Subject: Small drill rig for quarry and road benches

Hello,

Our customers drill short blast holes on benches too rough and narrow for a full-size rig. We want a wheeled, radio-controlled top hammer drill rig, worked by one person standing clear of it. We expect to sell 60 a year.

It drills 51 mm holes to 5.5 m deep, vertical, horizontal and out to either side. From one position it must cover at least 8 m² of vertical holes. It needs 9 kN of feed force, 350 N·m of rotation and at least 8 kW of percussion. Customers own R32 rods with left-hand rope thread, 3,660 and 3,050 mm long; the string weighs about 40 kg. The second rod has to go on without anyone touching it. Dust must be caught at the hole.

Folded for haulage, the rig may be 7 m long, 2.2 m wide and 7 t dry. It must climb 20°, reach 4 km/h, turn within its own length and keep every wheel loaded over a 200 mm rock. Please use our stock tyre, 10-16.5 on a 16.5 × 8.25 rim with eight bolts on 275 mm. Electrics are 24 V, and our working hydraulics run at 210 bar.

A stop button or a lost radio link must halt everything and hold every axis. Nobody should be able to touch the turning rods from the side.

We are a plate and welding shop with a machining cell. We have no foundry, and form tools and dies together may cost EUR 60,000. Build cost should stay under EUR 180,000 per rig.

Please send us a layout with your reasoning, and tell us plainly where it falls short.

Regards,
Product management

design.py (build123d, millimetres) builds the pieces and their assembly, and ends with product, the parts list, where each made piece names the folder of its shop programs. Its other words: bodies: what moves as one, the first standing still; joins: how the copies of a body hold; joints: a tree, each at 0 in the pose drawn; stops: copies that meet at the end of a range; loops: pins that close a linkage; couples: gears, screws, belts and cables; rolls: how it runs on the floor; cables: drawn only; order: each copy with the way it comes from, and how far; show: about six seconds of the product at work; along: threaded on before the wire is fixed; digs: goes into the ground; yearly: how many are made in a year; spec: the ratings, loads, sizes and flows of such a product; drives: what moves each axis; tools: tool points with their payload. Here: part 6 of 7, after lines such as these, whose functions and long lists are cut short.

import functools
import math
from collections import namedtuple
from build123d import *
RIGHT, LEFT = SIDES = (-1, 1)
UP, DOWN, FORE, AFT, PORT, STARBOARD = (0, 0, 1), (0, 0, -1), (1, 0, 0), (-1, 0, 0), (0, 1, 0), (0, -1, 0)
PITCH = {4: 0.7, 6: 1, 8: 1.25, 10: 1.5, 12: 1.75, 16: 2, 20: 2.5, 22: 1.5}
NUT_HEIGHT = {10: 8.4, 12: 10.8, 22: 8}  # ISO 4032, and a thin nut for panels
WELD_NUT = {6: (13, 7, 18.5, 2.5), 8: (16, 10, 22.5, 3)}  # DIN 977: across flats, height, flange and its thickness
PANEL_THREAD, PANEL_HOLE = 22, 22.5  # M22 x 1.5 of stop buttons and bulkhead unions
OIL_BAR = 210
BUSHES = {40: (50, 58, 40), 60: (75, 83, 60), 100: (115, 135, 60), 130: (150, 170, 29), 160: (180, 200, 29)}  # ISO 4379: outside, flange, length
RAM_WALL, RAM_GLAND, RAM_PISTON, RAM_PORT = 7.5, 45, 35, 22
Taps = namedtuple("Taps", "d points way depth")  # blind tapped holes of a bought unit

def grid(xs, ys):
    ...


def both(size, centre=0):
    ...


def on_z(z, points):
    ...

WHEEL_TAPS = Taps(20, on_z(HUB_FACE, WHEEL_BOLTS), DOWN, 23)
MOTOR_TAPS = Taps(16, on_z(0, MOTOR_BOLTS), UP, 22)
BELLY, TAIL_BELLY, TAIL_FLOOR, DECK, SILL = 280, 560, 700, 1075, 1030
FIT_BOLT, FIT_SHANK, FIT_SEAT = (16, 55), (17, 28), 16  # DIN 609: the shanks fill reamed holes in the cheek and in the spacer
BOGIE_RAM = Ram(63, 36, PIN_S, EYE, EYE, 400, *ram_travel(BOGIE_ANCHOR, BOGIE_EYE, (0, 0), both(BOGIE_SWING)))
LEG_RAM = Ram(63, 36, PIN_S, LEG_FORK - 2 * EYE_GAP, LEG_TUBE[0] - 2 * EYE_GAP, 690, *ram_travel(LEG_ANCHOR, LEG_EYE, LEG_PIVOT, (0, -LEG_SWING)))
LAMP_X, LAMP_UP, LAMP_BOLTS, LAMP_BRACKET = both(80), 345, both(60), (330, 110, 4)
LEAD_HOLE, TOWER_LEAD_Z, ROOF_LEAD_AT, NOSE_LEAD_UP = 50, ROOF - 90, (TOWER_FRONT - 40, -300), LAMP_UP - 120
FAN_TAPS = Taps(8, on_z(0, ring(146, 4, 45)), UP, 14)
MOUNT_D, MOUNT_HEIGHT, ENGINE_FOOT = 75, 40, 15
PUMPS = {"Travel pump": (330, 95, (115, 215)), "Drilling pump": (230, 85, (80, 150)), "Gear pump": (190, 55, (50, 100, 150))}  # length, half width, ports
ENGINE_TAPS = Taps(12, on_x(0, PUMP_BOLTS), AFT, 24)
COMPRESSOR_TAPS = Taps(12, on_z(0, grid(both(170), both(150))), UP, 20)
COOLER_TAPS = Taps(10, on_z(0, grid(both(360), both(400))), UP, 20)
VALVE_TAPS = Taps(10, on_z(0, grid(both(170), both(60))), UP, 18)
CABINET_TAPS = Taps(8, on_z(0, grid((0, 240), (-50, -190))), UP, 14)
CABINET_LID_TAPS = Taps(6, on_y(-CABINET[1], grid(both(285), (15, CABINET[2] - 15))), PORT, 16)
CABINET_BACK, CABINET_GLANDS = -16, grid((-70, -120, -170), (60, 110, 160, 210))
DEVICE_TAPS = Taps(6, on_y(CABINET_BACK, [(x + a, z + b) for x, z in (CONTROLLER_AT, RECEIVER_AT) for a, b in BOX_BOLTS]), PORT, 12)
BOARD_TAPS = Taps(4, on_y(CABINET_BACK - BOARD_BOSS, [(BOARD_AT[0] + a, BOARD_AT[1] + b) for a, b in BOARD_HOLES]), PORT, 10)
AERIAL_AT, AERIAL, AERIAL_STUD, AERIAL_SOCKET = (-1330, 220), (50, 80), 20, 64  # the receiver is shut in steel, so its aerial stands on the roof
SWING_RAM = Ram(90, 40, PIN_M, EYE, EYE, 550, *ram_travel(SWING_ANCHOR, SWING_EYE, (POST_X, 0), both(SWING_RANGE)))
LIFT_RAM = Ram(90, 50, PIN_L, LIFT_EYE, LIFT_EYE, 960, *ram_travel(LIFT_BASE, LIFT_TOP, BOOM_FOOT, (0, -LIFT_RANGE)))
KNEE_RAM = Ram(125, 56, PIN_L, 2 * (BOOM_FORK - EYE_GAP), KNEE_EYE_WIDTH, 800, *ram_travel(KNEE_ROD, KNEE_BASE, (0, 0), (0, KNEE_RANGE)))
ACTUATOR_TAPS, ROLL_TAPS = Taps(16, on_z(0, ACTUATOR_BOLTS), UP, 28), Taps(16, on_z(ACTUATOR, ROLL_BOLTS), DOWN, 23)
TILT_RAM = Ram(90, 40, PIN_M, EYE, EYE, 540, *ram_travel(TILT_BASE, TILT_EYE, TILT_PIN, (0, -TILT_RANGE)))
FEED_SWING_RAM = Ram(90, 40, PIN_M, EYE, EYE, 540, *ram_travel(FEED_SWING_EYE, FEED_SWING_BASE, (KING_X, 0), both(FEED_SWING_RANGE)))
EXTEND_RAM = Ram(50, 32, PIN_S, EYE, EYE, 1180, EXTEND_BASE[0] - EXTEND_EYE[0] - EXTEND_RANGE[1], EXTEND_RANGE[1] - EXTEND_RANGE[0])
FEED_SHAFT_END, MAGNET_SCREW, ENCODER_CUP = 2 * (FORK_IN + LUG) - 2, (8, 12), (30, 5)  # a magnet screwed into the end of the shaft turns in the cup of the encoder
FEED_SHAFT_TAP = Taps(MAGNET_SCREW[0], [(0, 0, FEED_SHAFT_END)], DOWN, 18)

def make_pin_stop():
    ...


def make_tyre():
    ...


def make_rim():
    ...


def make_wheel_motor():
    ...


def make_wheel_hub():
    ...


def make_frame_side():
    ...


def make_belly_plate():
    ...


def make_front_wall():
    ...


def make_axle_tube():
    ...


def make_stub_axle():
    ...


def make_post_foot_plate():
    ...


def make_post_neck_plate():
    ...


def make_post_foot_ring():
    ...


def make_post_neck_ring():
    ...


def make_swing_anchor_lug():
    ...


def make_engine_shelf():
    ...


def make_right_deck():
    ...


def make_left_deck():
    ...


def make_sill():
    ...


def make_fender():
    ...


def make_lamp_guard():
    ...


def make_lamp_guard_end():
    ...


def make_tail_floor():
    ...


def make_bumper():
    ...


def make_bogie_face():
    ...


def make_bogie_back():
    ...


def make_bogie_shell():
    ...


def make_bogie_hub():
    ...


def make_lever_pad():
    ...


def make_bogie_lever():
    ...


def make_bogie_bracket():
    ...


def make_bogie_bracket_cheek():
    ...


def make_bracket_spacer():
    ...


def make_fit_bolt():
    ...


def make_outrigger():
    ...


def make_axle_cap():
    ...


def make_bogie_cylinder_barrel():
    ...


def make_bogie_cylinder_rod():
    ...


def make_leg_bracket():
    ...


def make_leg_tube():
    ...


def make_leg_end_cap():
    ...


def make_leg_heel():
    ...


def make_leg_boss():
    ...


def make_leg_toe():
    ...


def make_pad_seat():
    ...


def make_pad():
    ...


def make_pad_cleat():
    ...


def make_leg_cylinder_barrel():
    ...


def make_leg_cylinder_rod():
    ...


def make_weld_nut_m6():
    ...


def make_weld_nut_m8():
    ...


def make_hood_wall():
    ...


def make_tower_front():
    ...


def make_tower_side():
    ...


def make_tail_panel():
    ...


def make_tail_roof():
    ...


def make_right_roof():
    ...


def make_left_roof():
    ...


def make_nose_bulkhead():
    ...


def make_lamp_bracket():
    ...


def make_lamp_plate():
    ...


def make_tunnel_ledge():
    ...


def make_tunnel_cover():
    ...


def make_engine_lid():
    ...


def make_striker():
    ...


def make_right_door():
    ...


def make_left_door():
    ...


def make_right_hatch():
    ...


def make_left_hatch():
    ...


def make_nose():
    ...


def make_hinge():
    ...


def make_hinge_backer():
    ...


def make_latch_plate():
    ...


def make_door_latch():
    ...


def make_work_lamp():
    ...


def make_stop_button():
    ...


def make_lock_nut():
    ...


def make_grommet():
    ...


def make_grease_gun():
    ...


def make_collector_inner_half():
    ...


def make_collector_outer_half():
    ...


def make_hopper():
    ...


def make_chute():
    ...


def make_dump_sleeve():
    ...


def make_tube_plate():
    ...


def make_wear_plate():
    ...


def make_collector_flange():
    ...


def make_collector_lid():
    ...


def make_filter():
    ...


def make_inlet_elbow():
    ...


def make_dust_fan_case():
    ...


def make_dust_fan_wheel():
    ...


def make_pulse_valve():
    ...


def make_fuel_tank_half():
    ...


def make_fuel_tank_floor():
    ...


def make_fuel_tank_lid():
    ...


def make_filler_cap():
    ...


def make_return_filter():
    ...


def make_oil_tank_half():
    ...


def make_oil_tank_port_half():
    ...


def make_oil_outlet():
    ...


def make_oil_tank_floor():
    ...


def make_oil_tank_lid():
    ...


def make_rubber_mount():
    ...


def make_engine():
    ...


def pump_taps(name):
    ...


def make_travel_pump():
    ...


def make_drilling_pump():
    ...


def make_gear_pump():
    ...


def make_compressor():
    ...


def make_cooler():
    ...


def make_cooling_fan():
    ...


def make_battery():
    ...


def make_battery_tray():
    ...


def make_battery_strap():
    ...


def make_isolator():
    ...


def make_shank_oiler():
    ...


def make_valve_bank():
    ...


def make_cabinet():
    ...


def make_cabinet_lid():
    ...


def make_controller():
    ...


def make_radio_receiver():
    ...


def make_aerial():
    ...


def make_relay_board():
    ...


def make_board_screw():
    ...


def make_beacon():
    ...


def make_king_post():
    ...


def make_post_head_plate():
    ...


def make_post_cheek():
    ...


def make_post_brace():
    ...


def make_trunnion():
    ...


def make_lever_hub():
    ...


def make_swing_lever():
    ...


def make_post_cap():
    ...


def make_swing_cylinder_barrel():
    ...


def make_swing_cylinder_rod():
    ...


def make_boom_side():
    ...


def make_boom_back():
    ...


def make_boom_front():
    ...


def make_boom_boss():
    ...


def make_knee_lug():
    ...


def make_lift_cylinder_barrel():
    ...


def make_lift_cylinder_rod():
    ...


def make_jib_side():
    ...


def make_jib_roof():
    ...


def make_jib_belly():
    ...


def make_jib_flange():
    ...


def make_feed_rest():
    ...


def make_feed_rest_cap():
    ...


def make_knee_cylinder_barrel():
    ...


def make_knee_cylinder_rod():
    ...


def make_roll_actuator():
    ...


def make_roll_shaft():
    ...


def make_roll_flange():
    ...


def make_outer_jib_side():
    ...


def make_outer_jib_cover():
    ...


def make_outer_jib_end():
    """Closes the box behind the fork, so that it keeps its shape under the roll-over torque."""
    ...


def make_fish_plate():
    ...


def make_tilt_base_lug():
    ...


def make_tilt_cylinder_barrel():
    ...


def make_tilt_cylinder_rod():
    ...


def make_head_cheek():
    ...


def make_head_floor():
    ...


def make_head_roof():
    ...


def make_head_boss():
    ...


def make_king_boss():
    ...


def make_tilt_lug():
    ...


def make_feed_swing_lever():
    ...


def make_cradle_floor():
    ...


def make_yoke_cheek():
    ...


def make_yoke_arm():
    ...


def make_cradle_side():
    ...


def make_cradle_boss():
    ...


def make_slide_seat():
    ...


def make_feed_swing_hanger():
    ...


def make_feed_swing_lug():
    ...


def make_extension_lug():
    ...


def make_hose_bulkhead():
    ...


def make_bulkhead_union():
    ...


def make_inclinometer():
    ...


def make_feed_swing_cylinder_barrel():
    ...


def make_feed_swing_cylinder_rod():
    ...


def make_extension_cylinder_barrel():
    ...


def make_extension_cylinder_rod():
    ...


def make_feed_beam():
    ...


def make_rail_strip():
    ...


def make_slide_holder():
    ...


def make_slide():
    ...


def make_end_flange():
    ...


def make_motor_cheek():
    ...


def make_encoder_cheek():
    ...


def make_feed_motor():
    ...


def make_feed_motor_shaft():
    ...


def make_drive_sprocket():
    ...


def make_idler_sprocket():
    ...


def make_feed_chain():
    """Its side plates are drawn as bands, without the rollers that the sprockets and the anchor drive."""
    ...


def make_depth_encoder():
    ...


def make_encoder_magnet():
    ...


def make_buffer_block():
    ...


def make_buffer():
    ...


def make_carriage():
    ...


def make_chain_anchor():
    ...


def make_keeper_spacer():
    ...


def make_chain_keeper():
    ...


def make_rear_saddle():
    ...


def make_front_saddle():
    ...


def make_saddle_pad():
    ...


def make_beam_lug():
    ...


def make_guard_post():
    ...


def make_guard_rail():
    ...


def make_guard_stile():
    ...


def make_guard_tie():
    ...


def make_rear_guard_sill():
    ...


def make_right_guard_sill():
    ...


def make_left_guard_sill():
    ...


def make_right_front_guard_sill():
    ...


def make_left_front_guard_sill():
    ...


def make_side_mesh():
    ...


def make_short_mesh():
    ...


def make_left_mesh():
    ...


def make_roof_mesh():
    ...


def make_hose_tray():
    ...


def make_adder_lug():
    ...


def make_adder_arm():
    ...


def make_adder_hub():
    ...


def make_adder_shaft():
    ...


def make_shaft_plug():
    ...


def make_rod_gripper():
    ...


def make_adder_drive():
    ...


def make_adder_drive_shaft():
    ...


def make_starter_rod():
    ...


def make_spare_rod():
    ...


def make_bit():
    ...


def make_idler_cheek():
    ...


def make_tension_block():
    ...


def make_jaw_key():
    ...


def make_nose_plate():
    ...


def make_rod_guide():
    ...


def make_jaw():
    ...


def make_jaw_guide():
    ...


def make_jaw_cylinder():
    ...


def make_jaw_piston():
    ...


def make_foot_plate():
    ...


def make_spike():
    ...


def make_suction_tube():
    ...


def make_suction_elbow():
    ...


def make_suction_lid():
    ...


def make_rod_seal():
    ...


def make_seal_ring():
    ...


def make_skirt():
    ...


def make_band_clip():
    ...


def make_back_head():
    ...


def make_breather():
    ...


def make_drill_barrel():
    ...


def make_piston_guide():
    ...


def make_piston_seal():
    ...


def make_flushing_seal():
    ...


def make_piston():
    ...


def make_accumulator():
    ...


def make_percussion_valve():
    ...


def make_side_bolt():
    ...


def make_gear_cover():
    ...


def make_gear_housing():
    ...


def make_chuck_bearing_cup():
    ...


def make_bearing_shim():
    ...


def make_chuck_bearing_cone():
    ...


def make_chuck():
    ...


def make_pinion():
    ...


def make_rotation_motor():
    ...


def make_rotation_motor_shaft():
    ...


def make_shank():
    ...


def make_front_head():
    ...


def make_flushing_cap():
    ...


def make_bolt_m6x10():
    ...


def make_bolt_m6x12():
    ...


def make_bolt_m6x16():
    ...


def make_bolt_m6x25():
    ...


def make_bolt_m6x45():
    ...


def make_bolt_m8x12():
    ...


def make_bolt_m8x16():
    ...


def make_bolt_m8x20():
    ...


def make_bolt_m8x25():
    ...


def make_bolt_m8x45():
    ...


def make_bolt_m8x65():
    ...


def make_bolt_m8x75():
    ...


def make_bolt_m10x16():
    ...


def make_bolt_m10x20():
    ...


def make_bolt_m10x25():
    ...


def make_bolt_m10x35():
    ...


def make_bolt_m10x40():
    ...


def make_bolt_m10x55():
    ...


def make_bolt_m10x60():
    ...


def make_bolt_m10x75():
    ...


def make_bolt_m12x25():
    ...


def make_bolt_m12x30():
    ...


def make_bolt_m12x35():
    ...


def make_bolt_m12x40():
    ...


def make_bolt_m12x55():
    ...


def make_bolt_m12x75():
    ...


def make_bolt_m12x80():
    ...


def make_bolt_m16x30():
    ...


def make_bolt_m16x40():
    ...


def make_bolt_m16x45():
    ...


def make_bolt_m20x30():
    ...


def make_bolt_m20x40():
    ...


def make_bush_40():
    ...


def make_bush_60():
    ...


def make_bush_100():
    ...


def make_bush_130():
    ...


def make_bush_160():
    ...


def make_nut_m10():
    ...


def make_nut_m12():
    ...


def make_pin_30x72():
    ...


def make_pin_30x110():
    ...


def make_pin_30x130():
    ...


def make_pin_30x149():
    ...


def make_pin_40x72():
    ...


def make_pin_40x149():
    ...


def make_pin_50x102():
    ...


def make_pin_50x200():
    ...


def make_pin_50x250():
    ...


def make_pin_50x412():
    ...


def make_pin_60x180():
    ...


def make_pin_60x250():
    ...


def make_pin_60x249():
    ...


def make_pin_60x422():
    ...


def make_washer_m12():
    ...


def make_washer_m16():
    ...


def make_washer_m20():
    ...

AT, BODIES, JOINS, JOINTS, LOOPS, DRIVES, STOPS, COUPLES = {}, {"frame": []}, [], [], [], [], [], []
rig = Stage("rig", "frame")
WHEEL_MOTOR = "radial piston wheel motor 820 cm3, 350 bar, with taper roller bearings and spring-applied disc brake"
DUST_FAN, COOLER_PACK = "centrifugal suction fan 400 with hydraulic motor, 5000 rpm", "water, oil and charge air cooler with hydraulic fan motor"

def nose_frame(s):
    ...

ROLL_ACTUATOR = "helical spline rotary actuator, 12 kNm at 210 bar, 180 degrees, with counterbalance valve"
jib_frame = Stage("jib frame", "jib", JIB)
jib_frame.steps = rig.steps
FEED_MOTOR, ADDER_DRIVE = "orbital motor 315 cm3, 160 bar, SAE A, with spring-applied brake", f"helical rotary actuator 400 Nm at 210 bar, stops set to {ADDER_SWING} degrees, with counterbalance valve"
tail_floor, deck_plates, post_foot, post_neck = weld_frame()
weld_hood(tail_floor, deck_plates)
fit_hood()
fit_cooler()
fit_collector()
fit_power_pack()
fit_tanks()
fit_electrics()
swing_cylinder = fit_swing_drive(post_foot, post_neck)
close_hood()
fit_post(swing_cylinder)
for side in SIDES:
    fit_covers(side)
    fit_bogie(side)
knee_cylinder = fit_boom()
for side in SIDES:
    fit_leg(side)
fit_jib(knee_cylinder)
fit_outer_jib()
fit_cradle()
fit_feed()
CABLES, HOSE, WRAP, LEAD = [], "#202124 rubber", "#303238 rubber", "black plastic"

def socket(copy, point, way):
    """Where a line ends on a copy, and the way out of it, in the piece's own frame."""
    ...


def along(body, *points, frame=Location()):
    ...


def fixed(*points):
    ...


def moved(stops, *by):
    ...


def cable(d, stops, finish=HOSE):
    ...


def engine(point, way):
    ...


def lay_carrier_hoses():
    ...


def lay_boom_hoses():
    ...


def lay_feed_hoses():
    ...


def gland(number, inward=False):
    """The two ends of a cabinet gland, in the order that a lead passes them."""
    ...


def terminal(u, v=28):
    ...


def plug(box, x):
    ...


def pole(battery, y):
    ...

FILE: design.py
def lay_harness():
    to_gland = lambda u, number: fixed((-840 + u, -570, 1230), (-720, -590, 1230), (-560, -470 + CABINET_GLANDS[number][0], DECK + CABINET_GLANDS[number][1])) + gland(number)
    cable(14, pole(1, 105) + fixed((227, 675, 1380)) + pole(2, 105), LEAD)
    cable(14, pole(2, -105) + fixed((390, 480, 1360), (490, 500, 1260), (545, 490, 1150)) + socket("Isolator-1", (0, -28, 40), STARBOARD), LEAD)
    cable(14, pole(1, -105) + fixed((90, 460, 1350), (20, 450, 1270), (-30, 380, 1200), (-200, 300, 1080), (-400, 200, 1120)) + engine((-530, 90, 1130), FORE), LEAD)
    feed = socket("Isolator-1", (-28, 0, 55), AFT) + fixed((460, 540, 1135), (425, 430, 1140), (340, 412, 1150), (260, 360, 1150), (100, 260, 1080))
    cable(14, feed + fixed((-250, 260, 930)) + engine((-520, 225, 870), FORE), LEAD)
    cable(10, feed + fixed((-150, 60, 1250), (-350, -300, 1330), (-420, -420, 1320), (-425, -510, 1295)) + gland(3, True) + fixed((-700, -570, 1320), (-880, -560, 1300)) + terminal(-72.5, -24), LEAD)
    cable(8, terminal(-46) + fixed((-910, -545, 1255), (-975, -530, 1320)) + plug("Controller", -50), LEAD)
    cable(10, terminal(53) + fixed((-810, -560, 1260), (-910, -530, 1320)) + plug("Controller", 0), LEAD)
    cable(8, plug("Controller", 50) + fixed((-780, -530, 1345)) + plug("Radio receiver", -30), LEAD)
    radio_stop = fixed((-640, -520, 1340)) + plug("Radio receiver", 30)
    for u in (4, 22):
        cable(8, terminal(u) + fixed((-780, -560, 1260)) + radio_stop, LEAD)
    cable(8, gland(9, True) + fixed((-570, -580, 1230)) + radio_stop, LEAD)
    cable(8, terminal(22) + to_gland(40, 9), LEAD)
    trunk = plug("Controller", 50) + fixed((-840, -560, 1345), (-640, -620, 1290))
    cable(10, trunk + gland(11) + fixed((-390, -700, 1280), (-300, -770, 1230)) + socket("Valve bank-1", (-80, -125, 90), STARBOARD), LEAD)
    cable(10, trunk + gland(7) + fixed((-390, -640, 1300), (-100, -740, 1290), (50, -775, 1215)) + socket("Valve bank-2", (-160, -125, 90), STARBOARD), LEAD)
    cable(8, trunk + gland(2) + fixed((-422, -500, 1235), (-440, -400, 1235), (-560, -230, 1230)) + engine((-620, -135, 1230), STARBOARD), LEAD)
    cable(8, fixed((-440, -400, 1235), (-435, -300, 1170), (-380, -200, 950)) + socket("Travel pump-1", (60, -PUMPS["Travel pump"][1], 30), STARBOARD), LEAD)
    cable(8, trunk + gland(6) + fixed((-420, -560, 1265), (-330, -480, 1275), (150, -450, 1230)) + fixed((220, -432, 1165)), LEAD)
    lamps = terminal(-30) + to_gland(-20, 10) + fixed((-410, -655, 1262), (-300, -660, 1330), (300, -650, 1350))
    for k, s in enumerate(SIDES):
        across_rig = [] if s == RIGHT else fixed((330, -520, 1300), (300, -400, 1260), (200, -200, 1300), (200, 200, 1300), (235, 385, 1270), (290, 450, 1320), (400, 560, 1380), (560, 640, 1370))
        for n, x in enumerate(LAMP_X):
            nose = along("frame", (x / 10, NOSE_LEAD_UP, -50), (x / 10, NOSE_LEAD_UP, 10), (x * 0.8, LAMP_UP - 20, 90), frame=nose_frame(s))
            cable(8, lamps + across_rig + nose + socket(f"Work lamp-{2 * k + n + 1}", (0, 0, 0), DOWN), LEAD)
    over = fixed((-420, -640, 1350), (-440, -645, 1620), (-600, -650, 1720), (-1080, -650, 1740), (-1135, -650, 1740))
    buttons = [socket(f"Stop button-{k}", (0, 0, -50), DOWN) for k in (1, 2)]
    cable(8, terminal(4) + to_gland(15, 9) + fixed((-425, -640, 1230)) + over + fixed((-1160, -690, 1700), (-1160, -790, 1500), (-1185, -805, 1380)) + buttons[0], LEAD)
    side = [(-1185, 805, 1290), (-1160, 760, 1220), (-1158, 520, 1170), (-1165, 425, 1160), (-1230, 400, 1160), (-1245, 250, 1160)]
    cable(8, buttons[0] + fixed(*[(x, -y, z) for x, y, z in side], *side[::-1]) + buttons[1], LEAD)
    roof = fixed((-420, -590, 1260), (-425, -520, 1400), (-480, -400, 1680), (-800, -300, 1760), (-1120, -270, 1760))
    cable(8, terminal(-14) + to_gland(0, 5) + roof + fixed((-1350, -40, 1770)) + socket("Beacon-1", (0, 0, 0), DOWN), LEAD)
    cable(6, trunk + gland(1) + fixed((-425, -530, 1220)) + roof[1:4] + fixed((-1100, -290, 1750), (-1155, -288, 1800), (-1157, -290, 1860), (-1165, -420, 1915)) + socket("Pulse valve-1", (15, 0, 70), FORE), LEAD)
    coax = plug("Radio receiver", AERIAL_SOCKET) + fixed((-590, -525, 1300), (-570, -540, 1150)) + gland(0) + fixed((-432, -530, 1165), (-432, -515, 1220))
    cable(5, coax + moved(roof[1:], 0, 12, 0) + fixed((-1290, 130, 1750)) + socket("Aerial-1", (0, 0, -AERIAL_STUD), DOWN), LEAD)


lay_carrier_hoses()
lay_boom_hoses()
lay_feed_hoses()
lay_harness()


def copies(piece, shape):
    return [at * shape for at in AT[piece]]


S355, S235, ALLOY, CASE_STEEL = "structural steel S355", "mild steel S235", "alloy steel 42CrMo4", "case-hardening steel 16MnCr5"
ORANGE, GREY, PALE, BLACK = "#d9541e paint", "#45474f paint", "#7c7f8a paint", "#1d1d20 paint"


def made(folder, material, finish, **words):
    return {"folder": folder, "material": material, "finish": finish, **words}


def bought(name, finish, grams, *taps, **words):
    """taps: its tapped holes; a negative depth stands for a stud."""
    threads = [{"male": t.depth < 0, "d": t.d, "pitch": PITCH[t.d], "from": list(p), "to": list(Vector(p) + Vector(t.way) * abs(t.depth))} for t in taps for p in t.points]
    return {"bought": name, "finish": finish, "grams": round(grams), **({"threads": threads} if threads else {}), **words}


def ram_name(ram):
    return f"hydraulic cylinder {ram.bore}/{ram.rod} x {ram.stroke}, {OIL_BAR} bar, with counterbalance valve"


def bought_barrel(ram):
    return bought(ram_name(ram), ORANGE, 0.00785 * math.pi * ((ram.bore + RAM_WALL) * RAM_WALL * ram.reach + ram.bore ** 2 * 30), material=S355)


def bought_rod(ram):
    return bought(ram_name(ram), "chrome", 0.00785 * math.pi / 4 * (ram.rod ** 2 * (ram.closed - ram.reach + ram.stroke + 100) + ram.bore ** 2 * RAM_PISTON), material=ALLOY)


def bought_bush(d):
    return {"bought": f"flanged bronze bush ISO 4379 with graphite plugs, {d} x {BUSHES[d][0]} x {BUSHES[d][2]}", "finish": "bronze", "material": "phosphor bronze"}


if __name__ == "__main__":
    assembly = Compound(children=[
        *copies("Pin stop", make_pin_stop()),  # Pin stop
        *copies("Tyre", make_tyre()),  # Tyre
        *copies("Rim", make_rim()),  # Rim
        *copies("Wheel motor", make_wheel_motor()),  # Wheel motor
        *copies("Wheel hub", make_wheel_hub()),  # Wheel hub
        *copies("Frame side", make_frame_side()),  # Frame side
        AT["Belly plate"][0] * make_belly_plate(),  # Belly plate-1
        AT["Front wall"][0] * make_front_wall(),  # Front wall-1
        AT["Axle tube"][0] * make_axle_tube(),  # Axle tube-1
        *copies("Stub axle", make_stub_axle()),  # Stub axle
        AT["Post foot plate"][0] * make_post_foot_plate(),  # Post foot plate-1
        AT["Post neck plate"][0] * make_post_neck_plate(),  # Post neck plate-1
        AT["Post foot ring"][0] * make_post_foot_ring(),  # Post foot ring-1
        AT["Post neck ring"][0] * make_post_neck_ring(),  # Post neck ring-1
        *copies("Swing anchor lug", make_swing_anchor_lug()),  # Swing anchor lug
        *copies("Engine shelf", make_engine_shelf()),  # Engine shelf
        AT["Right deck"][0] * make_right_deck(),  # Right deck-1
        AT["Left deck"][0] * make_left_deck(),  # Left deck-1
        *copies("Sill", make_sill()),  # Sill
        *copies("Fender", make_fender()),  # Fender
        *copies("Lamp guard", make_lamp_guard()),  # Lamp guard
        *copies("Lamp guard end", make_lamp_guard_end()),  # Lamp guard end
        AT["Tail floor"][0] * make_tail_floor(),  # Tail floor-1
        AT["Bumper"][0] * make_bumper(),  # Bumper-1
        *copies("Bogie face", make_bogie_face()),  # Bogie face
        *copies("Bogie back", make_bogie_back()),  # Bogie back
        *copies("Bogie shell", make_bogie_shell()),  # Bogie shell
        *copies("Bogie hub", make_bogie_hub()),  # Bogie hub
        *copies("Lever pad", make_lever_pad()),  # Lever pad
        *copies("Bogie lever", make_bogie_lever()),  # Bogie lever
        *copies("Bogie bracket", make_bogie_bracket()),  # Bogie bracket
        *copies("Bogie bracket cheek", make_bogie_bracket_cheek()),  # Bogie bracket cheek
        *copies("Bracket spacer", make_bracket_spacer()),  # Bracket spacer
        *copies("Fit bolt", make_fit_bolt()),  # Fit bolt
        *copies("Outrigger", make_outrigger()),  # Outrigger
        *copies("Axle cap", make_axle_cap()),  # Axle cap
        *copies("Bogie cylinder barrel", make_bogie_cylinder_barrel()),  # Bogie cylinder barrel
        *copies("Bogie cylinder rod", make_bogie_cylinder_rod()),  # Bogie cylinder rod
        *copies("Leg bracket", make_leg_bracket()),  # Leg bracket
        *copies("Leg tube", make_leg_tube()),  # Leg tube
        *copies("Leg end cap", make_leg_end_cap()),  # Leg end cap
        *copies("Leg heel", make_leg_heel()),  # Leg heel
        *copies("Leg boss", make_leg_boss()),  # Leg boss
        *copies("Leg toe", make_leg_toe()),  # Leg toe
        *copies("Pad seat", make_pad_seat()),  # Pad seat
        *copies("Pad", make_pad()),  # Pad
        *copies("Pad cleat", make_pad_cleat()),  # Pad cleat
        *copies("Leg cylinder barrel", make_leg_cylinder_barrel()),  # Leg cylinder barrel
        *copies("Leg cylinder rod", make_leg_cylinder_rod()),  # Leg cylinder rod
        *copies("Weld nut M6", make_weld_nut_m6()),  # Weld nut M6
        *copies("Weld nut M8", make_weld_nut_m8()),  # Weld nut M8
        *copies("Hood wall", make_hood_wall()),  # Hood wall
        *copies("Tower front", make_tower_front()),  # Tower front
        *copies("Tower side", make_tower_side()),  # Tower side
        AT["Tail panel"][0] * make_tail_panel(),  # Tail panel-1
        AT["Tail roof"][0] * make_tail_roof(),  # Tail roof-1
        AT["Right roof"][0] * make_right_roof(),  # Right roof-1
        AT["Left roof"][0] * make_left_roof(),  # Left roof-1
        *copies("Nose bulkhead", make_nose_bulkhead()),  # Nose bulkhead
        *copies("Lamp bracket", make_lamp_bracket()),  # Lamp bracket
        *copies("Lamp plate", make_lamp_plate()),  # Lamp plate
        *copies("Tunnel ledge", make_tunnel_ledge()),  # Tunnel ledge
        AT["Tunnel cover"][0] * make_tunnel_cover(),  # Tunnel cover-1
        AT["Engine lid"][0] * make_engine_lid(),  # Engine lid-1
        *copies("Striker", make_striker()),  # Striker
        AT["Right door"][0] * make_right_door(),  # Right door-1
        AT["Left door"][0] * make_left_door(),  # Left door-1
        AT["Right hatch"][0] * make_right_hatch(),  # Right hatch-1
        AT["Left hatch"][0] * make_left_hatch(),  # Left hatch-1
        *copies("Nose", make_nose()),  # Nose
        *copies("Hinge", make_hinge()),  # Hinge
        *copies("Hinge backer", make_hinge_backer()),  # Hinge backer
        *copies("Latch plate", make_latch_plate()),  # Latch plate
        *copies("Door latch", make_door_latch()),  # Door latch
        *copies("Work lamp", make_work_lamp()),  # Work lamp
        *copies("Stop button", make_stop_button()),  # Stop button
        *copies("Lock nut", make_lock_nut()),  # Lock nut
        *copies("Grommet", make_grommet()),  # Grommet
        *copies("Grease gun", make_grease_gun()),  # Grease gun
        AT["Collector inner half"][0] * make_collector_inner_half(),  # Collector inner half-1
        AT["Collector outer half"][0] * make_collector_outer_half(),  # Collector outer half-1
        AT["Hopper"][0] * make_hopper(),  # Hopper-1
        AT["Chute"][0] * make_chute(),  # Chute-1
        AT["Dump sleeve"][0] * make_dump_sleeve(),  # Dump sleeve-1
        AT["Tube plate"][0] * make_tube_plate(),  # Tube plate-1
        AT["Wear plate"][0] * make_wear_plate(),  # Wear plate-1
        AT["Collector flange"][0] * make_collector_flange(),  # Collector flange-1
        AT["Collector lid"][0] * make_collector_lid(),  # Collector lid-1
        *copies("Filter", make_filter()),  # Filter
        AT["Inlet elbow"][0] * make_inlet_elbow(),  # Inlet elbow-1
        AT["Dust fan case"][0] * make_dust_fan_case(),  # Dust fan case-1
        AT["Dust fan wheel"][0] * make_dust_fan_wheel(),  # Dust fan wheel-1
        AT["Pulse valve"][0] * make_pulse_valve(),  # Pulse valve-1
        *copies("Fuel tank half", make_fuel_tank_half()),  # Fuel tank half
        AT["Fuel tank floor"][0] * make_fuel_tank_floor(),  # Fuel tank floor-1
        AT["Fuel tank lid"][0] * make_fuel_tank_lid(),  # Fuel tank lid-1
        *copies("Filler cap", make_filler_cap()),  # Filler cap
        AT["Return filter"][0] * make_return_filter(),  # Return filter-1
        AT["Oil tank half"][0] * make_oil_tank_half(),  # Oil tank half-1
        AT["Oil tank port half"][0] * make_oil_tank_port_half(),  # Oil tank port half-1
        AT["Oil outlet"][0] * make_oil_outlet(),  # Oil outlet-1
        AT["Oil tank floor"][0] * make_oil_tank_floor(),  # Oil tank floor-1
        AT["Oil tank lid"][0] * make_oil_tank_lid(),  # Oil tank lid-1
        *copies("Rubber mount", make_rubber_mount()),  # Rubber mount
        AT["Engine"][0] * make_engine(),  # Engine-1
        AT["Travel pump"][0] * make_travel_pump(),  # Travel pump-1
        AT["Drilling pump"][0] * make_drilling_pump(),  # Drilling pump-1
        AT["Gear pump"][0] * make_gear_pump(),  # Gear pump-1
        AT["Compressor"][0] * make_compressor(),  # Compressor-1
        AT["Cooler"][0] * make_cooler(),  # Cooler-1
        AT["Cooling fan"][0] * make_cooling_fan(),  # Cooling fan-1
        *copies("Battery", make_battery()),  # Battery
        AT["Battery tray"][0] * make_battery_tray(),  # Battery tray-1
        AT["Battery strap"][0] * make_battery_strap(),  # Battery strap-1
        AT["Isolator"][0] * make_isolator(),  # Isolator-1
        AT["Shank oiler"][0] * make_shank_oiler(),  # Shank oiler-1
        *copies("Valve bank", make_valve_bank()),  # Valve bank
        AT["Cabinet"][0] * make_cabinet(),  # Cabinet-1
        AT["Cabinet lid"][0] * make_cabinet_lid(),  # Cabinet lid-1
        AT["Controller"][0] * make_controller(),  # Controller-1
        AT["Radio receiver"][0] * make_radio_receiver(),  # Radio receiver-1
        AT["Aerial"][0] * make_aerial(),  # Aerial-1
        AT["Relay board"][0] * make_relay_board(),  # Relay board-1
        *copies("Board screw", make_board_screw()),  # Board screw
        AT["Beacon"][0] * make_beacon(),  # Beacon-1
        AT["King post"][0] * make_king_post(),  # King post-1
        AT["Post head plate"][0] * make_post_head_plate(),  # Post head plate-1
        *copies("Post cheek", make_post_cheek()),  # Post cheek
        AT["Post brace"][0] * make_post_brace(),  # Post brace-1
        *copies("Trunnion", make_trunnion()),  # Trunnion
        AT["Lever hub"][0] * make_lever_hub(),  # Lever hub-1
        *copies("Swing lever", make_swing_lever()),  # Swing lever
        AT["Post cap"][0] * make_post_cap(),  # Post cap-1
        AT["Swing cylinder barrel"][0] * make_swing_cylinder_barrel(),  # Swing cylinder barrel-1
        AT["Swing cylinder rod"][0] * make_swing_cylinder_rod(),  # Swing cylinder rod-1
        *copies("Boom side", make_boom_side()),  # Boom side
        AT["Boom back"][0] * make_boom_back(),  # Boom back-1
        AT["Boom front"][0] * make_boom_front(),  # Boom front-1
        *copies("Boom boss", make_boom_boss()),  # Boom boss
        *copies("Knee lug", make_knee_lug()),  # Knee lug
        *copies("Lift cylinder barrel", make_lift_cylinder_barrel()),  # Lift cylinder barrel
        *copies("Lift cylinder rod", make_lift_cylinder_rod()),  # Lift cylinder rod
        *copies("Jib side", make_jib_side()),  # Jib side
        AT["Jib roof"][0] * make_jib_roof(),  # Jib roof-1
        AT["Jib belly"][0] * make_jib_belly(),  # Jib belly-1
        AT["Jib flange"][0] * make_jib_flange(),  # Jib flange-1
        AT["Feed rest"][0] * make_feed_rest(),  # Feed rest-1
        AT["Feed rest cap"][0] * make_feed_rest_cap(),  # Feed rest cap-1
        AT["Knee cylinder barrel"][0] * make_knee_cylinder_barrel(),  # Knee cylinder barrel-1
        AT["Knee cylinder rod"][0] * make_knee_cylinder_rod(),  # Knee cylinder rod-1
        AT["Roll actuator"][0] * make_roll_actuator(),  # Roll actuator-1
        AT["Roll shaft"][0] * make_roll_shaft(),  # Roll shaft-1
        AT["Roll flange"][0] * make_roll_flange(),  # Roll flange-1
        *copies("Outer jib side", make_outer_jib_side()),  # Outer jib side
        *copies("Outer jib cover", make_outer_jib_cover()),  # Outer jib cover
        AT["Outer jib end"][0] * make_outer_jib_end(),  # Outer jib end-1
        *copies("Fish plate", make_fish_plate()),  # Fish plate
        *copies("Tilt base lug", make_tilt_base_lug()),  # Tilt base lug
        AT["Tilt cylinder barrel"][0] * make_tilt_cylinder_barrel(),  # Tilt cylinder barrel-1
        AT["Tilt cylinder rod"][0] * make_tilt_cylinder_rod(),  # Tilt cylinder rod-1
        *copies("Head cheek", make_head_cheek()),  # Head cheek
        AT["Head floor"][0] * make_head_floor(),  # Head floor-1
        AT["Head roof"][0] * make_head_roof(),  # Head roof-1
        AT["Head boss"][0] * make_head_boss(),  # Head boss-1
        AT["King boss"][0] * make_king_boss(),  # King boss-1
        *copies("Tilt lug", make_tilt_lug()),  # Tilt lug
        *copies("Feed swing lever", make_feed_swing_lever()),  # Feed swing lever
        AT["Cradle floor"][0] * make_cradle_floor(),  # Cradle floor-1
        *copies("Yoke cheek", make_yoke_cheek()),  # Yoke cheek
        AT["Yoke arm"][0] * make_yoke_arm(),  # Yoke arm-1
        *copies("Cradle side", make_cradle_side()),  # Cradle side
        AT["Cradle boss"][0] * make_cradle_boss(),  # Cradle boss-1
        *copies("Slide seat", make_slide_seat()),  # Slide seat
        AT["Feed swing hanger"][0] * make_feed_swing_hanger(),  # Feed swing hanger-1
        *copies("Feed swing lug", make_feed_swing_lug()),  # Feed swing lug
        *copies("Extension lug", make_extension_lug()),  # Extension lug
        AT["Hose bulkhead"][0] * make_hose_bulkhead(),  # Hose bulkhead-1
        *copies("Bulkhead union", make_bulkhead_union()),  # Bulkhead union
        AT["Inclinometer"][0] * make_inclinometer(),  # Inclinometer-1
        AT["Feed swing cylinder barrel"][0] * make_feed_swing_cylinder_barrel(),  # Feed swing cylinder barrel-1
        AT["Feed swing cylinder rod"][0] * make_feed_swing_cylinder_rod(),  # Feed swing cylinder rod-1
        AT["Extension cylinder barrel"][0] * make_extension_cylinder_barrel(),  # Extension cylinder barrel-1
        AT["Extension cylinder rod"][0] * make_extension_cylinder_rod(),  # Extension cylinder rod-1
        AT["Feed beam"][0] * make_feed_beam(),  # Feed beam-1
        *copies("Rail strip", make_rail_strip()),  # Rail strip
        *copies("Slide holder", make_slide_holder()),  # Slide holder
        *copies("Slide", make_slide()),  # Slide
        *copies("End flange", make_end_flange()),  # End flange
        AT["Motor cheek"][0] * make_motor_cheek(),  # Motor cheek-1
        AT["Encoder cheek"][0] * make_encoder_cheek(),  # Encoder cheek-1
        AT["Feed motor"][0] * make_feed_motor(),  # Feed motor-1
        AT["Feed motor shaft"][0] * make_feed_motor_shaft(),  # Feed motor shaft-1
        AT["Drive sprocket"][0] * make_drive_sprocket(),  # Drive sprocket-1
        AT["Idler sprocket"][0] * make_idler_sprocket(),  # Idler sprocket-1
        AT["Feed chain"][0] * make_feed_chain(),  # Feed chain-1
        AT["Depth encoder"][0] * make_depth_encoder(),  # Depth encoder-1
        AT["Encoder magnet"][0] * make_encoder_magnet(),  # Encoder magnet-1
        *copies("Buffer block", make_buffer_block()),  # Buffer block
        *copies("Buffer", make_buffer()),  # Buffer
        AT["Carriage"][0] * make_carriage(),  # Carriage-1
        AT["Chain anchor"][0] * make_chain_anchor(),  # Chain anchor-1
        *copies("Keeper spacer", make_keeper_spacer()),  # Keeper spacer
        AT["Chain keeper"][0] * make_chain_keeper(),  # Chain keeper-1
        AT["Rear saddle"][0] * make_rear_saddle(),  # Rear saddle-1
        AT["Front saddle"][0] * make_front_saddle(),  # Front saddle-1
        *copies("Saddle pad", make_saddle_pad()),  # Saddle pad
        *copies("Beam lug", make_beam_lug()),  # Beam lug
        *copies("Guard post", make_guard_post()),  # Guard post
        *copies("Guard rail", make_guard_rail()),  # Guard rail
        *copies("Guard stile", make_guard_stile()),  # Guard stile
        *copies("Guard tie", make_guard_tie()),  # Guard tie
        *copies("Rear guard sill", make_rear_guard_sill()),  # Rear guard sill
        AT["Right guard sill"][0] * make_right_guard_sill(),  # Right guard sill-1
        AT["Left guard sill"][0] * make_left_guard_sill(),  # Left guard sill-1
        AT["Right front guard sill"][0] * make_right_front_guard_sill(),  # Right front guard sill-1
        AT["Left front guard sill"][0] * make_left_front_guard_sill(),  # Left front guard sill-1
        *copies("Side mesh", make_side_mesh()),  # Side mesh
        AT["Short mesh"][0] * make_short_mesh(),  # Short mesh-1
        *copies("Left mesh", make_left_mesh()),  # Left mesh
        *copies("Roof mesh", make_roof_mesh()),  # Roof mesh
        AT["Hose tray"][0] * make_hose_tray(),  # Hose tray-1
        *copies("Adder lug", make_adder_lug()),  # Adder lug
        *copies("Adder arm", make_adder_arm()),  # Adder arm
        *copies("Adder hub", make_adder_hub()),  # Adder hub
        AT["Adder shaft"][0] * make_adder_shaft(),  # Adder shaft-1
        AT["Shaft plug"][0] * make_shaft_plug(),  # Shaft plug-1
        *copies("Rod gripper", make_rod_gripper()),  # Rod gripper
        AT["Adder drive"][0] * make_adder_drive(),  # Adder drive-1
        AT["Adder drive shaft"][0] * make_adder_drive_shaft(),  # Adder drive shaft-1
        AT["Starter rod"][0] * make_starter_rod(),  # Starter rod-1
        AT["Spare rod"][0] * make_spare_rod(),  # Spare rod-1
        AT["Bit"][0] * make_bit(),  # Bit-1
        *copies("Idler cheek", make_idler_cheek()),  # Idler cheek
        *copies("Tension block", make_tension_block()),  # Tension block
        AT["Nose plate"][0] * make_nose_plate(),  # Nose plate-1
        AT["Rod guide"][0] * make_rod_guide(),  # Rod guide-1
        *copies("Jaw", make_jaw()),  # Jaw
        *copies("Jaw guide", make_jaw_guide()),  # Jaw guide
        *copies("Jaw cylinder", make_jaw_cylinder()),  # Jaw cylinder
        *copies("Jaw piston", make_jaw_piston()),  # Jaw piston
        *copies("Jaw key", make_jaw_key()),  # Jaw key
        *copies("Foot plate", make_foot_plate()),  # Foot plate
        AT["Spike"][0] * make_spike(),  # Spike-1
        AT["Suction tube"][0] * make_suction_tube(),  # Suction tube-1
        AT["Suction elbow"][0] * make_suction_elbow(),  # Suction elbow-1
        AT["Suction lid"][0] * make_suction_lid(),  # Suction lid-1
        AT["Rod seal"][0] * make_rod_seal(),  # Rod seal-1
        AT["Seal ring"][0] * make_seal_ring(),  # Seal ring-1
        AT["Skirt"][0] * make_skirt(),  # Skirt-1
        AT["Band clip"][0] * make_band_clip(),  # Band clip-1
        AT["Back head"][0] * make_back_head(),  # Back head-1
        AT["Breather"][0] * make_breather(),  # Breather-1
        AT["Drill barrel"][0] * make_drill_barrel(),  # Drill barrel-1
        *copies("Piston guide", make_piston_guide()),  # Piston guide
        *copies("Piston seal", make_piston_seal()),  # Piston seal
        *copies("Flushing seal", make_flushing_seal()),  # Flushing seal
        AT["Piston"][0] * make_piston(),  # Piston-1
        *copies("Accumulator", make_accumulator()),  # Accumulator
        AT["Percussion valve"][0] * make_percussion_valve(),  # Percussion valve-1
        *copies("Side bolt", make_side_bolt()),  # Side bolt
        AT["Gear cover"][0] * make_gear_cover(),  # Gear cover-1

        AT["Gear housing"][0] * make_gear_housing(),  # Gear housing-1
        *copies("Chuck bearing cup", make_chuck_bearing_cup()),  # Chuck bearing cup
        AT["Bearing shim"][0] * make_bearing_shim(),  # Bearing shim-1
        *copies("Chuck bearing cone", make_chuck_bearing_cone()),  # Chuck bearing cone
        AT["Chuck"][0] * make_chuck(),  # Chuck-1
        AT["Pinion"][0] * make_pinion(),  # Pinion-1
        AT["Rotation motor"][0] * make_rotation_motor(),  # Rotation motor-1
        AT["Rotation motor shaft"][0] * make_rotation_motor_shaft(),  # Rotation motor shaft-1
        AT["Shank"][0] * make_shank(),  # Shank-1
        AT["Front head"][0] * make_front_head(),  # Front head-1
        AT["Flushing cap"][0] * make_flushing_cap(),  # Flushing cap-1
        *copies("Bolt M6x10", make_bolt_m6x10()),  # Bolt M6x10
        *copies("Bolt M6x12", make_bolt_m6x12()),  # Bolt M6x12
        *copies("Bolt M6x16", make_bolt_m6x16()),  # Bolt M6x16
        *copies("Bolt M6x25", make_bolt_m6x25()),  # Bolt M6x25
        *copies("Bolt M6x45", make_bolt_m6x45()),  # Bolt M6x45
        *copies("Bolt M8x12", make_bolt_m8x12()),  # Bolt M8x12
        *copies("Bolt M8x16", make_bolt_m8x16()),  # Bolt M8x16
        *copies("Bolt M8x20", make_bolt_m8x20()),  # Bolt M8x20
        *copies("Bolt M8x25", make_bolt_m8x25()),  # Bolt M8x25
        *copies("Bolt M8x45", make_bolt_m8x45()),  # Bolt M8x45
        *copies("Bolt M8x65", make_bolt_m8x65()),  # Bolt M8x65
        *copies("Bolt M8x75", make_bolt_m8x75()),  # Bolt M8x75
        *copies("Bolt M10x16", make_bolt_m10x16()),  # Bolt M10x16
        *copies("Bolt M10x20", make_bolt_m10x20()),  # Bolt M10x20
        *copies("Bolt M10x25", make_bolt_m10x25()),  # Bolt M10x25
        *copies("Bolt M10x35", make_bolt_m10x35()),  # Bolt M10x35
        *copies("Bolt M10x40", make_bolt_m10x40()),  # Bolt M10x40
        *copies("Bolt M10x55", make_bolt_m10x55()),  # Bolt M10x55
        *copies("Bolt M10x60", make_bolt_m10x60()),  # Bolt M10x60
        *copies("Bolt M10x75", make_bolt_m10x75()),  # Bolt M10x75
        *copies("Bolt M12x25", make_bolt_m12x25()),  # Bolt M12x25
        *copies("Bolt M12x30", make_bolt_m12x30()),  # Bolt M12x30
        *copies("Bolt M12x35", make_bolt_m12x35()),  # Bolt M12x35
        *copies("Bolt M12x40", make_bolt_m12x40()),  # Bolt M12x40
        AT["Bolt M12x55"][0] * make_bolt_m12x55(),  # Bolt M12x55-1
        *copies("Bolt M12x75", make_bolt_m12x75()),  # Bolt M12x75
        *copies("Bolt M12x80", make_bolt_m12x80()),  # Bolt M12x80
        *copies("Bolt M16x30", make_bolt_m16x30()),  # Bolt M16x30
        *copies("Bolt M16x40", make_bolt_m16x40()),  # Bolt M16x40
        *copies("Bolt M16x45", make_bolt_m16x45()),  # Bolt M16x45
        *copies("Bolt M20x30", make_bolt_m20x30()),  # Bolt M20x30
        *copies("Bolt M20x40", make_bolt_m20x40()),  # Bolt M20x40
        *copies("Bush 40", make_bush_40()),  # Bush 40
        *copies("Bush 60", make_bush_60()),  # Bush 60
        *copies("Bush 100", make_bush_100()),  # Bush 100
        AT["Bush 130"][0] * make_bush_130(),  # Bush 130-1
        AT["Bush 160"][0] * make_bush_160(),  # Bush 160-1
        *copies("Nut M10", make_nut_m10()),  # Nut M10
        *copies("Nut M12", make_nut_m12()),  # Nut M12
        *copies("Pin 30x72", make_pin_30x72()),  # Pin 30x72
        *copies("Pin 30x110", make_pin_30x110()),  # Pin 30x110
        AT["Pin 30x130"][0] * make_pin_30x130(),  # Pin 30x130-1
        *copies("Pin 30x149", make_pin_30x149()),  # Pin 30x149
        *copies("Pin 40x72", make_pin_40x72()),  # Pin 40x72
        *copies("Pin 40x149", make_pin_40x149()),  # Pin 40x149
        AT["Pin 50x102"][0] * make_pin_50x102(),  # Pin 50x102-1
        AT["Pin 50x200"][0] * make_pin_50x200(),  # Pin 50x200-1
        AT["Pin 50x250"][0] * make_pin_50x250(),  # Pin 50x250-1
        *copies("Pin 50x412", make_pin_50x412()),  # Pin 50x412
        AT["Pin 60x180"][0] * make_pin_60x180(),  # Pin 60x180-1
        AT["Pin 60x250"][0] * make_pin_60x250(),  # Pin 60x250-1
        AT["Pin 60x249"][0] * make_pin_60x249(),  # Pin 60x249-1
        AT["Pin 60x422"][0] * make_pin_60x422(),  # Pin 60x422-1
        *copies("Washer M12", make_washer_m12()),  # Washer M12
        *copies("Washer M16", make_washer_m16()),  # Washer M16
        *copies("Washer M20", make_washer_m20()),  # Washer M20
    ])

product = {
    "name": "Wheeled top hammer drill rig", "yearly": 60,
    "pieces": {
        "Pin stop": made("pin_stop", S355, ORANGE),
        "Tyre": bought("skid steer tyre 10-16.5, 10 ply", "#3a3839 rubber", 30000, material="rubber NR"),
        "Rim": bought("steel wheel 16.5 x 8.25, 8 x 275", GREY, 19000, material="mild steel S235"),
        "Wheel motor": bought(WHEEL_MOTOR, BLACK, 42000, MOTOR_TAPS),
        "Wheel hub": bought(WHEEL_MOTOR, GREY, 20000, WHEEL_TAPS),
        "Frame side": made("frame_side", S355, GREY),
        "Belly plate": made("belly_plate", S355, GREY),
        "Front wall": made("front_wall", S355, GREY),
        "Axle tube": made("axle_tube", S355, GREY),
        "Stub axle": made("stub_axle", S355, GREY),
        "Post foot plate": made("post_foot_plate", S355, GREY),
        "Post neck plate": made("post_neck_plate", S355, GREY),
        "Post foot ring": made("post_foot_ring", S355, GREY),
        "Post neck ring": made("post_neck_ring", S355, GREY),
        "Swing anchor lug": made("swing_anchor_lug", S355, GREY),
        "Engine shelf": made("engine_shelf", S355, GREY),
        "Right deck": made("right_deck", S355, GREY),
        "Left deck": made("left_deck", S355, GREY),
        "Sill": made("sill", S355, GREY),
        "Fender": made("fender", S235, GREY),
        "Lamp guard": made("lamp_guard", S355, GREY),
        "Lamp guard end": made("lamp_guard_end", S355, GREY),
        "Tail floor": made("tail_floor", S355, GREY),
        "Bumper": made("bumper", S355, GREY),
        "Bogie face": made("bogie_face", S355, GREY),
        "Bogie back": made("bogie_back", S355, GREY),
        "Bogie shell": made("bogie_shell", S355, GREY),
        "Bogie hub": made("bogie_hub", S355, GREY),
        "Lever pad": made("lever_pad", S355, GREY),
        "Bogie lever": made("bogie_lever", S355, GREY),
        "Bogie bracket": made("bogie_bracket", S355, GREY),
        "Bogie bracket cheek": made("bogie_bracket_cheek", S355, GREY),
        "Bracket spacer": made("bracket_spacer", S355, GREY),
        "Fit bolt": bought("hexagon fit bolt DIN 609, 16 mm thread, 55 long, shank 17 k6, grade 8.8", "blackened steel", 130, Taps(FIT_BOLT[0], [(0, 0, -FIT_SHANK[1])], DOWN, FIT_SHANK[1] - FIT_BOLT[1])),
        "Outrigger": made("outrigger", S355, GREY),
        "Axle cap": made("axle_cap", S355, GREY),
        "Bogie cylinder barrel": bought_barrel(BOGIE_RAM),
        "Bogie cylinder rod": bought_rod(BOGIE_RAM),
        "Leg bracket": made("leg_bracket", S355, GREY),
        "Leg tube": made("leg_tube", S355, GREY),
        "Leg end cap": made("leg_end_cap", S355, GREY),
        "Leg heel": made("leg_heel", S355, GREY),
        "Leg boss": made("leg_boss", S355, GREY),
        "Leg toe": made("leg_toe", S355, GREY),
        "Pad seat": made("pad_seat", S355, GREY),
        "Pad": made("pad", S355, PALE),
        "Pad cleat": made("pad_cleat", S355, PALE),
        "Leg cylinder barrel": bought_barrel(LEG_RAM),
        "Leg cylinder rod": bought_rod(LEG_RAM),
        "Weld nut M6": bought("flanged weld nut, 6 mm thread", GREY, 9, Taps(6, [(0, 0, 0)], UP, WELD_NUT[6][1]), material=S235),
        "Weld nut M8": bought("flanged weld nut, 8 mm thread", GREY, 17, Taps(8, [(0, 0, 0)], UP, WELD_NUT[8][1]), material=S235),
        "Hood wall": made("hood_wall", S235, GREY),
        "Tower front": made("tower_front", S235, GREY),
        "Tower side": made("tower_side", S235, GREY),
        "Tail panel": made("tail_panel", S235, GREY),
        "Tail roof": made("tail_roof", S235, GREY),
        "Right roof": made("right_roof", S235, GREY),
        "Left roof": made("left_roof", S235, GREY),
        "Nose bulkhead": made("nose_bulkhead", S235, GREY),
        "Lamp bracket": made("lamp_bracket", S235, GREY),
        "Lamp plate": made("lamp_plate", S235, BLACK),
        "Tunnel ledge": made("tunnel_ledge", S235, GREY),
        "Tunnel cover": made("tunnel_cover", S235, GREY),
        "Engine lid": made("engine_lid", S235, GREY),
        "Striker": made("striker", S355, GREY),
        "Right door": made("right_door", "ASA", "#e0622a plastic"),
        "Left door": made("left_door", "ASA", "#e0622a plastic"),
        "Right hatch": made("right_hatch", "ASA", "#e0622a plastic"),
        "Left hatch": made("left_hatch", "ASA", "#e0622a plastic"),
        "Nose": made("nose", "ASA", "#6c6f7a plastic"),
        "Hinge": bought("self-closing leaf hinge 128 x 64, stainless", "stainless steel", 300),
        "Hinge backer": made("hinge_backer", S235, "zinc steel"),
        "Latch plate": made("latch_plate", S235, "zinc steel"),
        "Door latch": bought("quarter-turn latch with long shaft", "stainless steel", 450, Taps(6, on_z(0, grid(both(30), [0])), DOWN, 12)),
        "Work lamp": bought("LED work lamp 24 V 24 W", "#d8d8dc plastic", 900),
        "Stop button": bought("emergency stop button 22 mm, two channels, IP67", "#c01818 plastic", 120, Taps(PANEL_THREAD, [(0, 0, 0)], DOWN, -50)),
        "Lock nut": bought("lock nut for panel threads, 22 x 1.5", "zinc steel", 25, Taps(PANEL_THREAD, [(0, 0, 0)], UP, NUT_HEIGHT[PANEL_THREAD])),
        "Grommet": bought("push-in cable grommet for a 50 hole", "black rubber", 8, material="rubber NR"),
        "Grease gun": bought("lever grease gun 400 g in its holder", "zinc steel", 1800),
        "Collector inner half": made("collector_inner_half", S235, GREY),
        "Collector outer half": made("collector_outer_half", S235, GREY),
        "Hopper": made("hopper", S235, GREY),
        "Chute": made("chute", S235, GREY),
        "Dump sleeve": bought("rubber dump sleeve 140, closed by the suction, with band clip", "black rubber", 700, material="rubber NR"),
        "Tube plate": made("tube_plate", S235, GREY),
        "Wear plate": made("wear_plate", S355, GREY),
        "Collector flange": made("collector_flange", S235, GREY),
        "Collector lid": made("collector_lid", S235, GREY),
        "Filter": bought("pleated filter cartridge 127 x 600, 0.8 m2", "#e8e4d8 plastic", 1400),
        "Inlet elbow": bought("flanged hose elbow 75", BLACK, 1500),
        "Dust fan case": bought(DUST_FAN, GREY, 16000, FAN_TAPS),
        "Dust fan wheel": bought(DUST_FAN, "aluminium", 3000),
        "Pulse valve": bought("filter cleaning pulse valve 24 V 8 W with blow pipe", BLACK, 1500),
        "Fuel tank half": made("fuel_tank_half", S235, GREY),
        "Fuel tank floor": made("fuel_tank_floor", S235, GREY),
        "Fuel tank lid": made("fuel_tank_lid", S235, GREY),
        "Filler cap": bought("filler breather with strainer", BLACK, 400),
        "Return filter": bought("tank-top return filter, 12 micron", BLACK, 3500),
        "Oil tank half": made("oil_tank_half", S235, GREY),
        "Oil tank port half": made("oil_tank_port_half", S235, GREY),
        "Oil outlet": made("oil_outlet", S235, GREY),
        "Oil tank floor": made("oil_tank_floor", S235, GREY),
        "Oil tank lid": made("oil_tank_lid", S235, GREY),
        "Rubber mount": bought("rubber mount 75 x 40, M12", "black rubber", 450, Taps(12, [(0, 0, 0)], DOWN, -12), Taps(12, [(0, 0, MOUNT_HEIGHT)], DOWN, 18)),
        "Engine": bought("diesel engine 3.6 l, 4 cylinders, 74.4 kW at 2200 rpm, with air cleaner, exhaust treatment, starter and 24 V 80 A alternator", "#33363c paint", 430000, ENGINE_TAPS),
        "Travel pump": bought("tandem variable piston pump 2 x 45 cm3, 350 bar, with charge pump and 24 V control", BLACK, 62000, pump_taps("Travel pump")),
        "Drilling pump": bought("load-sensing piston pump 71 cm3, 210 bar", BLACK, 36000, pump_taps("Drilling pump")),
        "Gear pump": bought("triple gear pump 14 + 11 + 22 cm3, 200 bar, with relief valves", "aluminium", 14000),
        "Compressor": bought("hydraulically driven screw compressor 3 m3/min, 8 bar, with oil separator", "#33363c paint", 85000, COMPRESSOR_TAPS),
        "Cooler": bought(COOLER_PACK, "aluminium", 62000, COOLER_TAPS),
        "Cooling fan": bought(COOLER_PACK, "black plastic", 3500),
        "Battery": bought("lead-acid battery 12 V 95 Ah", "black plastic", 23000),
        "Battery tray": made("battery_tray", S235, GREY),
        "Battery strap": made("battery_strap", S235, "zinc steel"),
        "Isolator": bought("lockable battery isolator 24 V 250 A with 60 A main fuse", "#c01818 plastic", 600),
        "Shank oiler": bought("oil mist lubricator for rock drills, 2 l, 8 bar, with throttle", BLACK, 5000),
        "Valve bank": bought("proportional valve bank, 9 sections, 24 V coils 1.2 A, with relief valves and pressure senders", BLACK, 42000, VALVE_TAPS),
        "Cabinet": bought("steel enclosure 600 x 560 x 240, IP66, with lid seal, mounting plate and glands", "#b9bcc0 paint", 22000, CABINET_TAPS, CABINET_LID_TAPS, DEVICE_TAPS, BOARD_TAPS),
        "Cabinet lid": made("cabinet_lid", S235, "#b9bcc0 paint"),
        "Controller": bought("mobile CAN controller 24 V, 48 valve outputs, with keyed plugs", "black plastic", 1200),
        "Radio receiver": bought("radio remote control receiver 24 V, CAN, with two stop relays, aerial socket and its paired hand transmitter", "#e0b020 plastic", 1100),
        "Aerial": bought("sealed stud-mount aerial, 50 ohm, with 3 m coaxial lead", "black plastic", 250, Taps(PANEL_THREAD, [(0, 0, 0)], DOWN, -AERIAL_STUD)),
        "Relay board": made("relay_board", "FR4", "green plastic"),
        "Board screw": bought("ISO7045 M4x8", "zinc steel", 2),
        "Beacon": bought("LED beacon 24 V 15 W with horn", "#f09a18 plastic", 700),
        "King post": made("king_post", S355, ORANGE),
        "Post head plate": made("post_head_plate", S355, ORANGE),
        "Post cheek": made("post_cheek", S355, ORANGE),
        "Post brace": made("post_brace", S355, ORANGE),
        "Trunnion": made("trunnion", S355, ORANGE),
        "Lever hub": made("lever_hub", S355, ORANGE),
        "Swing lever": made("swing_lever", S355, ORANGE),
        "Post cap": made("post_cap", S355, GREY),
        "Swing cylinder barrel": bought_barrel(SWING_RAM),
        "Swing cylinder rod": bought_rod(SWING_RAM),
        "Boom side": made("boom_side", S355, ORANGE),
        "Boom back": made("boom_back", S355, ORANGE),
        "Boom front": made("boom_front", S355, ORANGE),
        "Boom boss": made("boom_boss", S355, ORANGE),
        "Knee lug": made("knee_lug", S355, ORANGE),
        "Lift cylinder barrel": bought_barrel(LIFT_RAM),
        "Lift cylinder rod": bought_rod(LIFT_RAM),
        "Jib side": made("jib_side", S355, ORANGE),
        "Jib roof": made("jib_roof", S355, ORANGE),
        "Jib belly": made("jib_belly", S355, ORANGE),
        "Jib flange": made("jib_flange", S355, ORANGE),
        "Feed rest": made("feed_rest", S355, ORANGE),
        "Feed rest cap": made("feed_rest_cap", S355, ORANGE),
        "Knee cylinder barrel": bought_barrel(KNEE_RAM),
        "Knee cylinder rod": bought_rod(KNEE_RAM),
        "Roll actuator": bought(ROLL_ACTUATOR, ORANGE, 105000, ACTUATOR_TAPS),
        "Roll shaft": bought(ROLL_ACTUATOR, ORANGE, 55000, ROLL_TAPS),
        "Roll flange": made("roll_flange", S355, ORANGE),
        "Outer jib side": made("outer_jib_side", S355, ORANGE),
        "Outer jib cover": made("outer_jib_cover", S355, ORANGE),
        "Outer jib end": made("outer_jib_end", S355, ORANGE),
        "Fish plate": made("fish_plate", S355, ORANGE),
        "Tilt base lug": made("tilt_base_lug", S355, ORANGE),
        "Tilt cylinder barrel": bought_barrel(TILT_RAM),
        "Tilt cylinder rod": bought_rod(TILT_RAM),
        "Head cheek": made("head_cheek", S355, ORANGE),
        "Head floor": made("head_floor", S355, ORANGE),
        "Head roof": made("head_roof", S355, ORANGE),
        "Head boss": made("head_boss", S355, ORANGE),
        "King boss": made("king_boss", S355, ORANGE),
        "Tilt lug": made("tilt_lug", S355, ORANGE),
        "Feed swing lever": made("feed_swing_lever", S355, ORANGE),
        "Cradle floor": made("cradle_floor", S355, ORANGE),
        "Yoke cheek": made("yoke_cheek", S355, ORANGE),
        "Yoke arm": made("yoke_arm", S355, ORANGE),
        "Cradle side": made("cradle_side", S355, ORANGE),
        "Cradle boss": made("cradle_boss", S355, ORANGE),
        "Slide seat": made("slide_seat", S355, ORANGE),
        "Feed swing hanger": made("feed_swing_hanger", S355, ORANGE),
        "Feed swing lug": made("feed_swing_lug", S355, ORANGE),
        "Extension lug": made("extension_lug", S355, ORANGE),
        "Hose bulkhead": made("hose_bulkhead", S355, ORANGE),
        "Bulkhead union": bought("hydraulic bulkhead union 15L", "zinc steel", 200, Taps(PANEL_THREAD, [(0, 0, 0)], DOWN, -60)),
        "Inclinometer": bought("two-axis inclinometer 24 V, CAN, IP69K", ORANGE, 350),
        "Feed swing cylinder barrel": bought_barrel(FEED_SWING_RAM),
        "Feed swing cylinder rod": bought_rod(FEED_SWING_RAM),
        "Extension cylinder barrel": bought_barrel(EXTEND_RAM),
        "Extension cylinder rod": bought_rod(EXTEND_RAM),
        "Feed beam": made("feed_beam", "aluminium 6063-T6", "aluminium"),
        "Rail strip": made("rail_strip", "stainless steel 304", "stainless steel"),
        "Slide holder": made("slide_holder", "aluminium 6061-T6", ORANGE),
        "Slide": made("slide", "acetal (POM)", "black plastic"),
        "End flange": made("end_flange", S355, PALE),
        "Motor cheek": made("motor_cheek", S355, PALE),
        "Encoder cheek": made("encoder_cheek", S355, PALE),
        "Feed motor": bought(FEED_MOTOR, BLACK, 9000),
        "Feed motor shaft": bought(FEED_MOTOR, "steel", 1800, FEED_SHAFT_TAP),
        "Drive sprocket": bought("sprocket 12B-1, 19 teeth, bore 32 with keyway", "blackened steel", 1900),
        "Idler sprocket": bought("idler sprocket 12B-1, 19 teeth, with sealed bearing, bore 30", "blackened steel", 1900),
        "Feed chain": bought("heavy roller chain 12BH-1, 40 kN, 561 links", "blackened steel", 15500),
        "Depth encoder": bought("magnetic rotary encoder 24 V, CAN, IP69K", BLACK, 300),
        "Encoder magnet": bought("magnet screw for a magnetic rotary encoder, stainless, 8 mm thread", "stainless steel", 10, Taps(MAGNET_SCREW[0], [(0, 0, 0)], DOWN, -MAGNET_SCREW[1])),
        "Buffer block": made("buffer_block", S355, PALE),
        "Buffer": bought("rubber buffer 40 x 30, M8", "black rubber", 70, Taps(8, [(0, 0, 0)], DOWN, -10)),
        "Carriage": made("carriage", S355, PALE),
        "Chain anchor": made("chain_anchor", S355, PALE),
        "Keeper spacer": made("keeper_spacer", S355, "zinc steel"),
        "Chain keeper": made("chain_keeper", S355, "zinc steel"),
        "Rear saddle": made("rear_saddle", S355, ORANGE),
        "Front saddle": made("front_saddle", S355, ORANGE),
        "Saddle pad": made("saddle_pad", S355, ORANGE),
        "Beam lug": made("beam_lug", S355, ORANGE),
        "Guard post": made("guard_post", S235, PALE),
        "Guard rail": made("guard_rail", S235, PALE),
        "Guard stile": made("guard_stile", S235, PALE),
        "Guard tie": made("guard_tie", S235, PALE),
        "Rear guard sill": made("rear_guard_sill", S235, PALE),
        "Right guard sill": made("right_guard_sill", S235, PALE),
        "Left guard sill": made("left_guard_sill", S235, PALE),
        "Right front guard sill": made("right_front_guard_sill", S235, PALE),
        "Left front guard sill": made("left_front_guard_sill", S235, PALE),
        "Side mesh": made("side_mesh", S235, PALE),
        "Short mesh": made("short_mesh", S235, PALE),
        "Left mesh": made("left_mesh", S235, PALE),
        "Roof mesh": made("roof_mesh", S235, PALE),
        "Hose tray": made("hose_tray", S235, BLACK),
        "Adder lug": made("adder_lug", S355, ORANGE),
        "Adder arm": made("adder_arm", S355, ORANGE),
        "Adder hub": made("adder_hub", S355, ORANGE),
        "Adder shaft": made("adder_shaft", S355, BLACK),
        "Shaft plug": bought("rubber plug for tube 40 x 5", "black rubber", 10, material="rubber NR"),
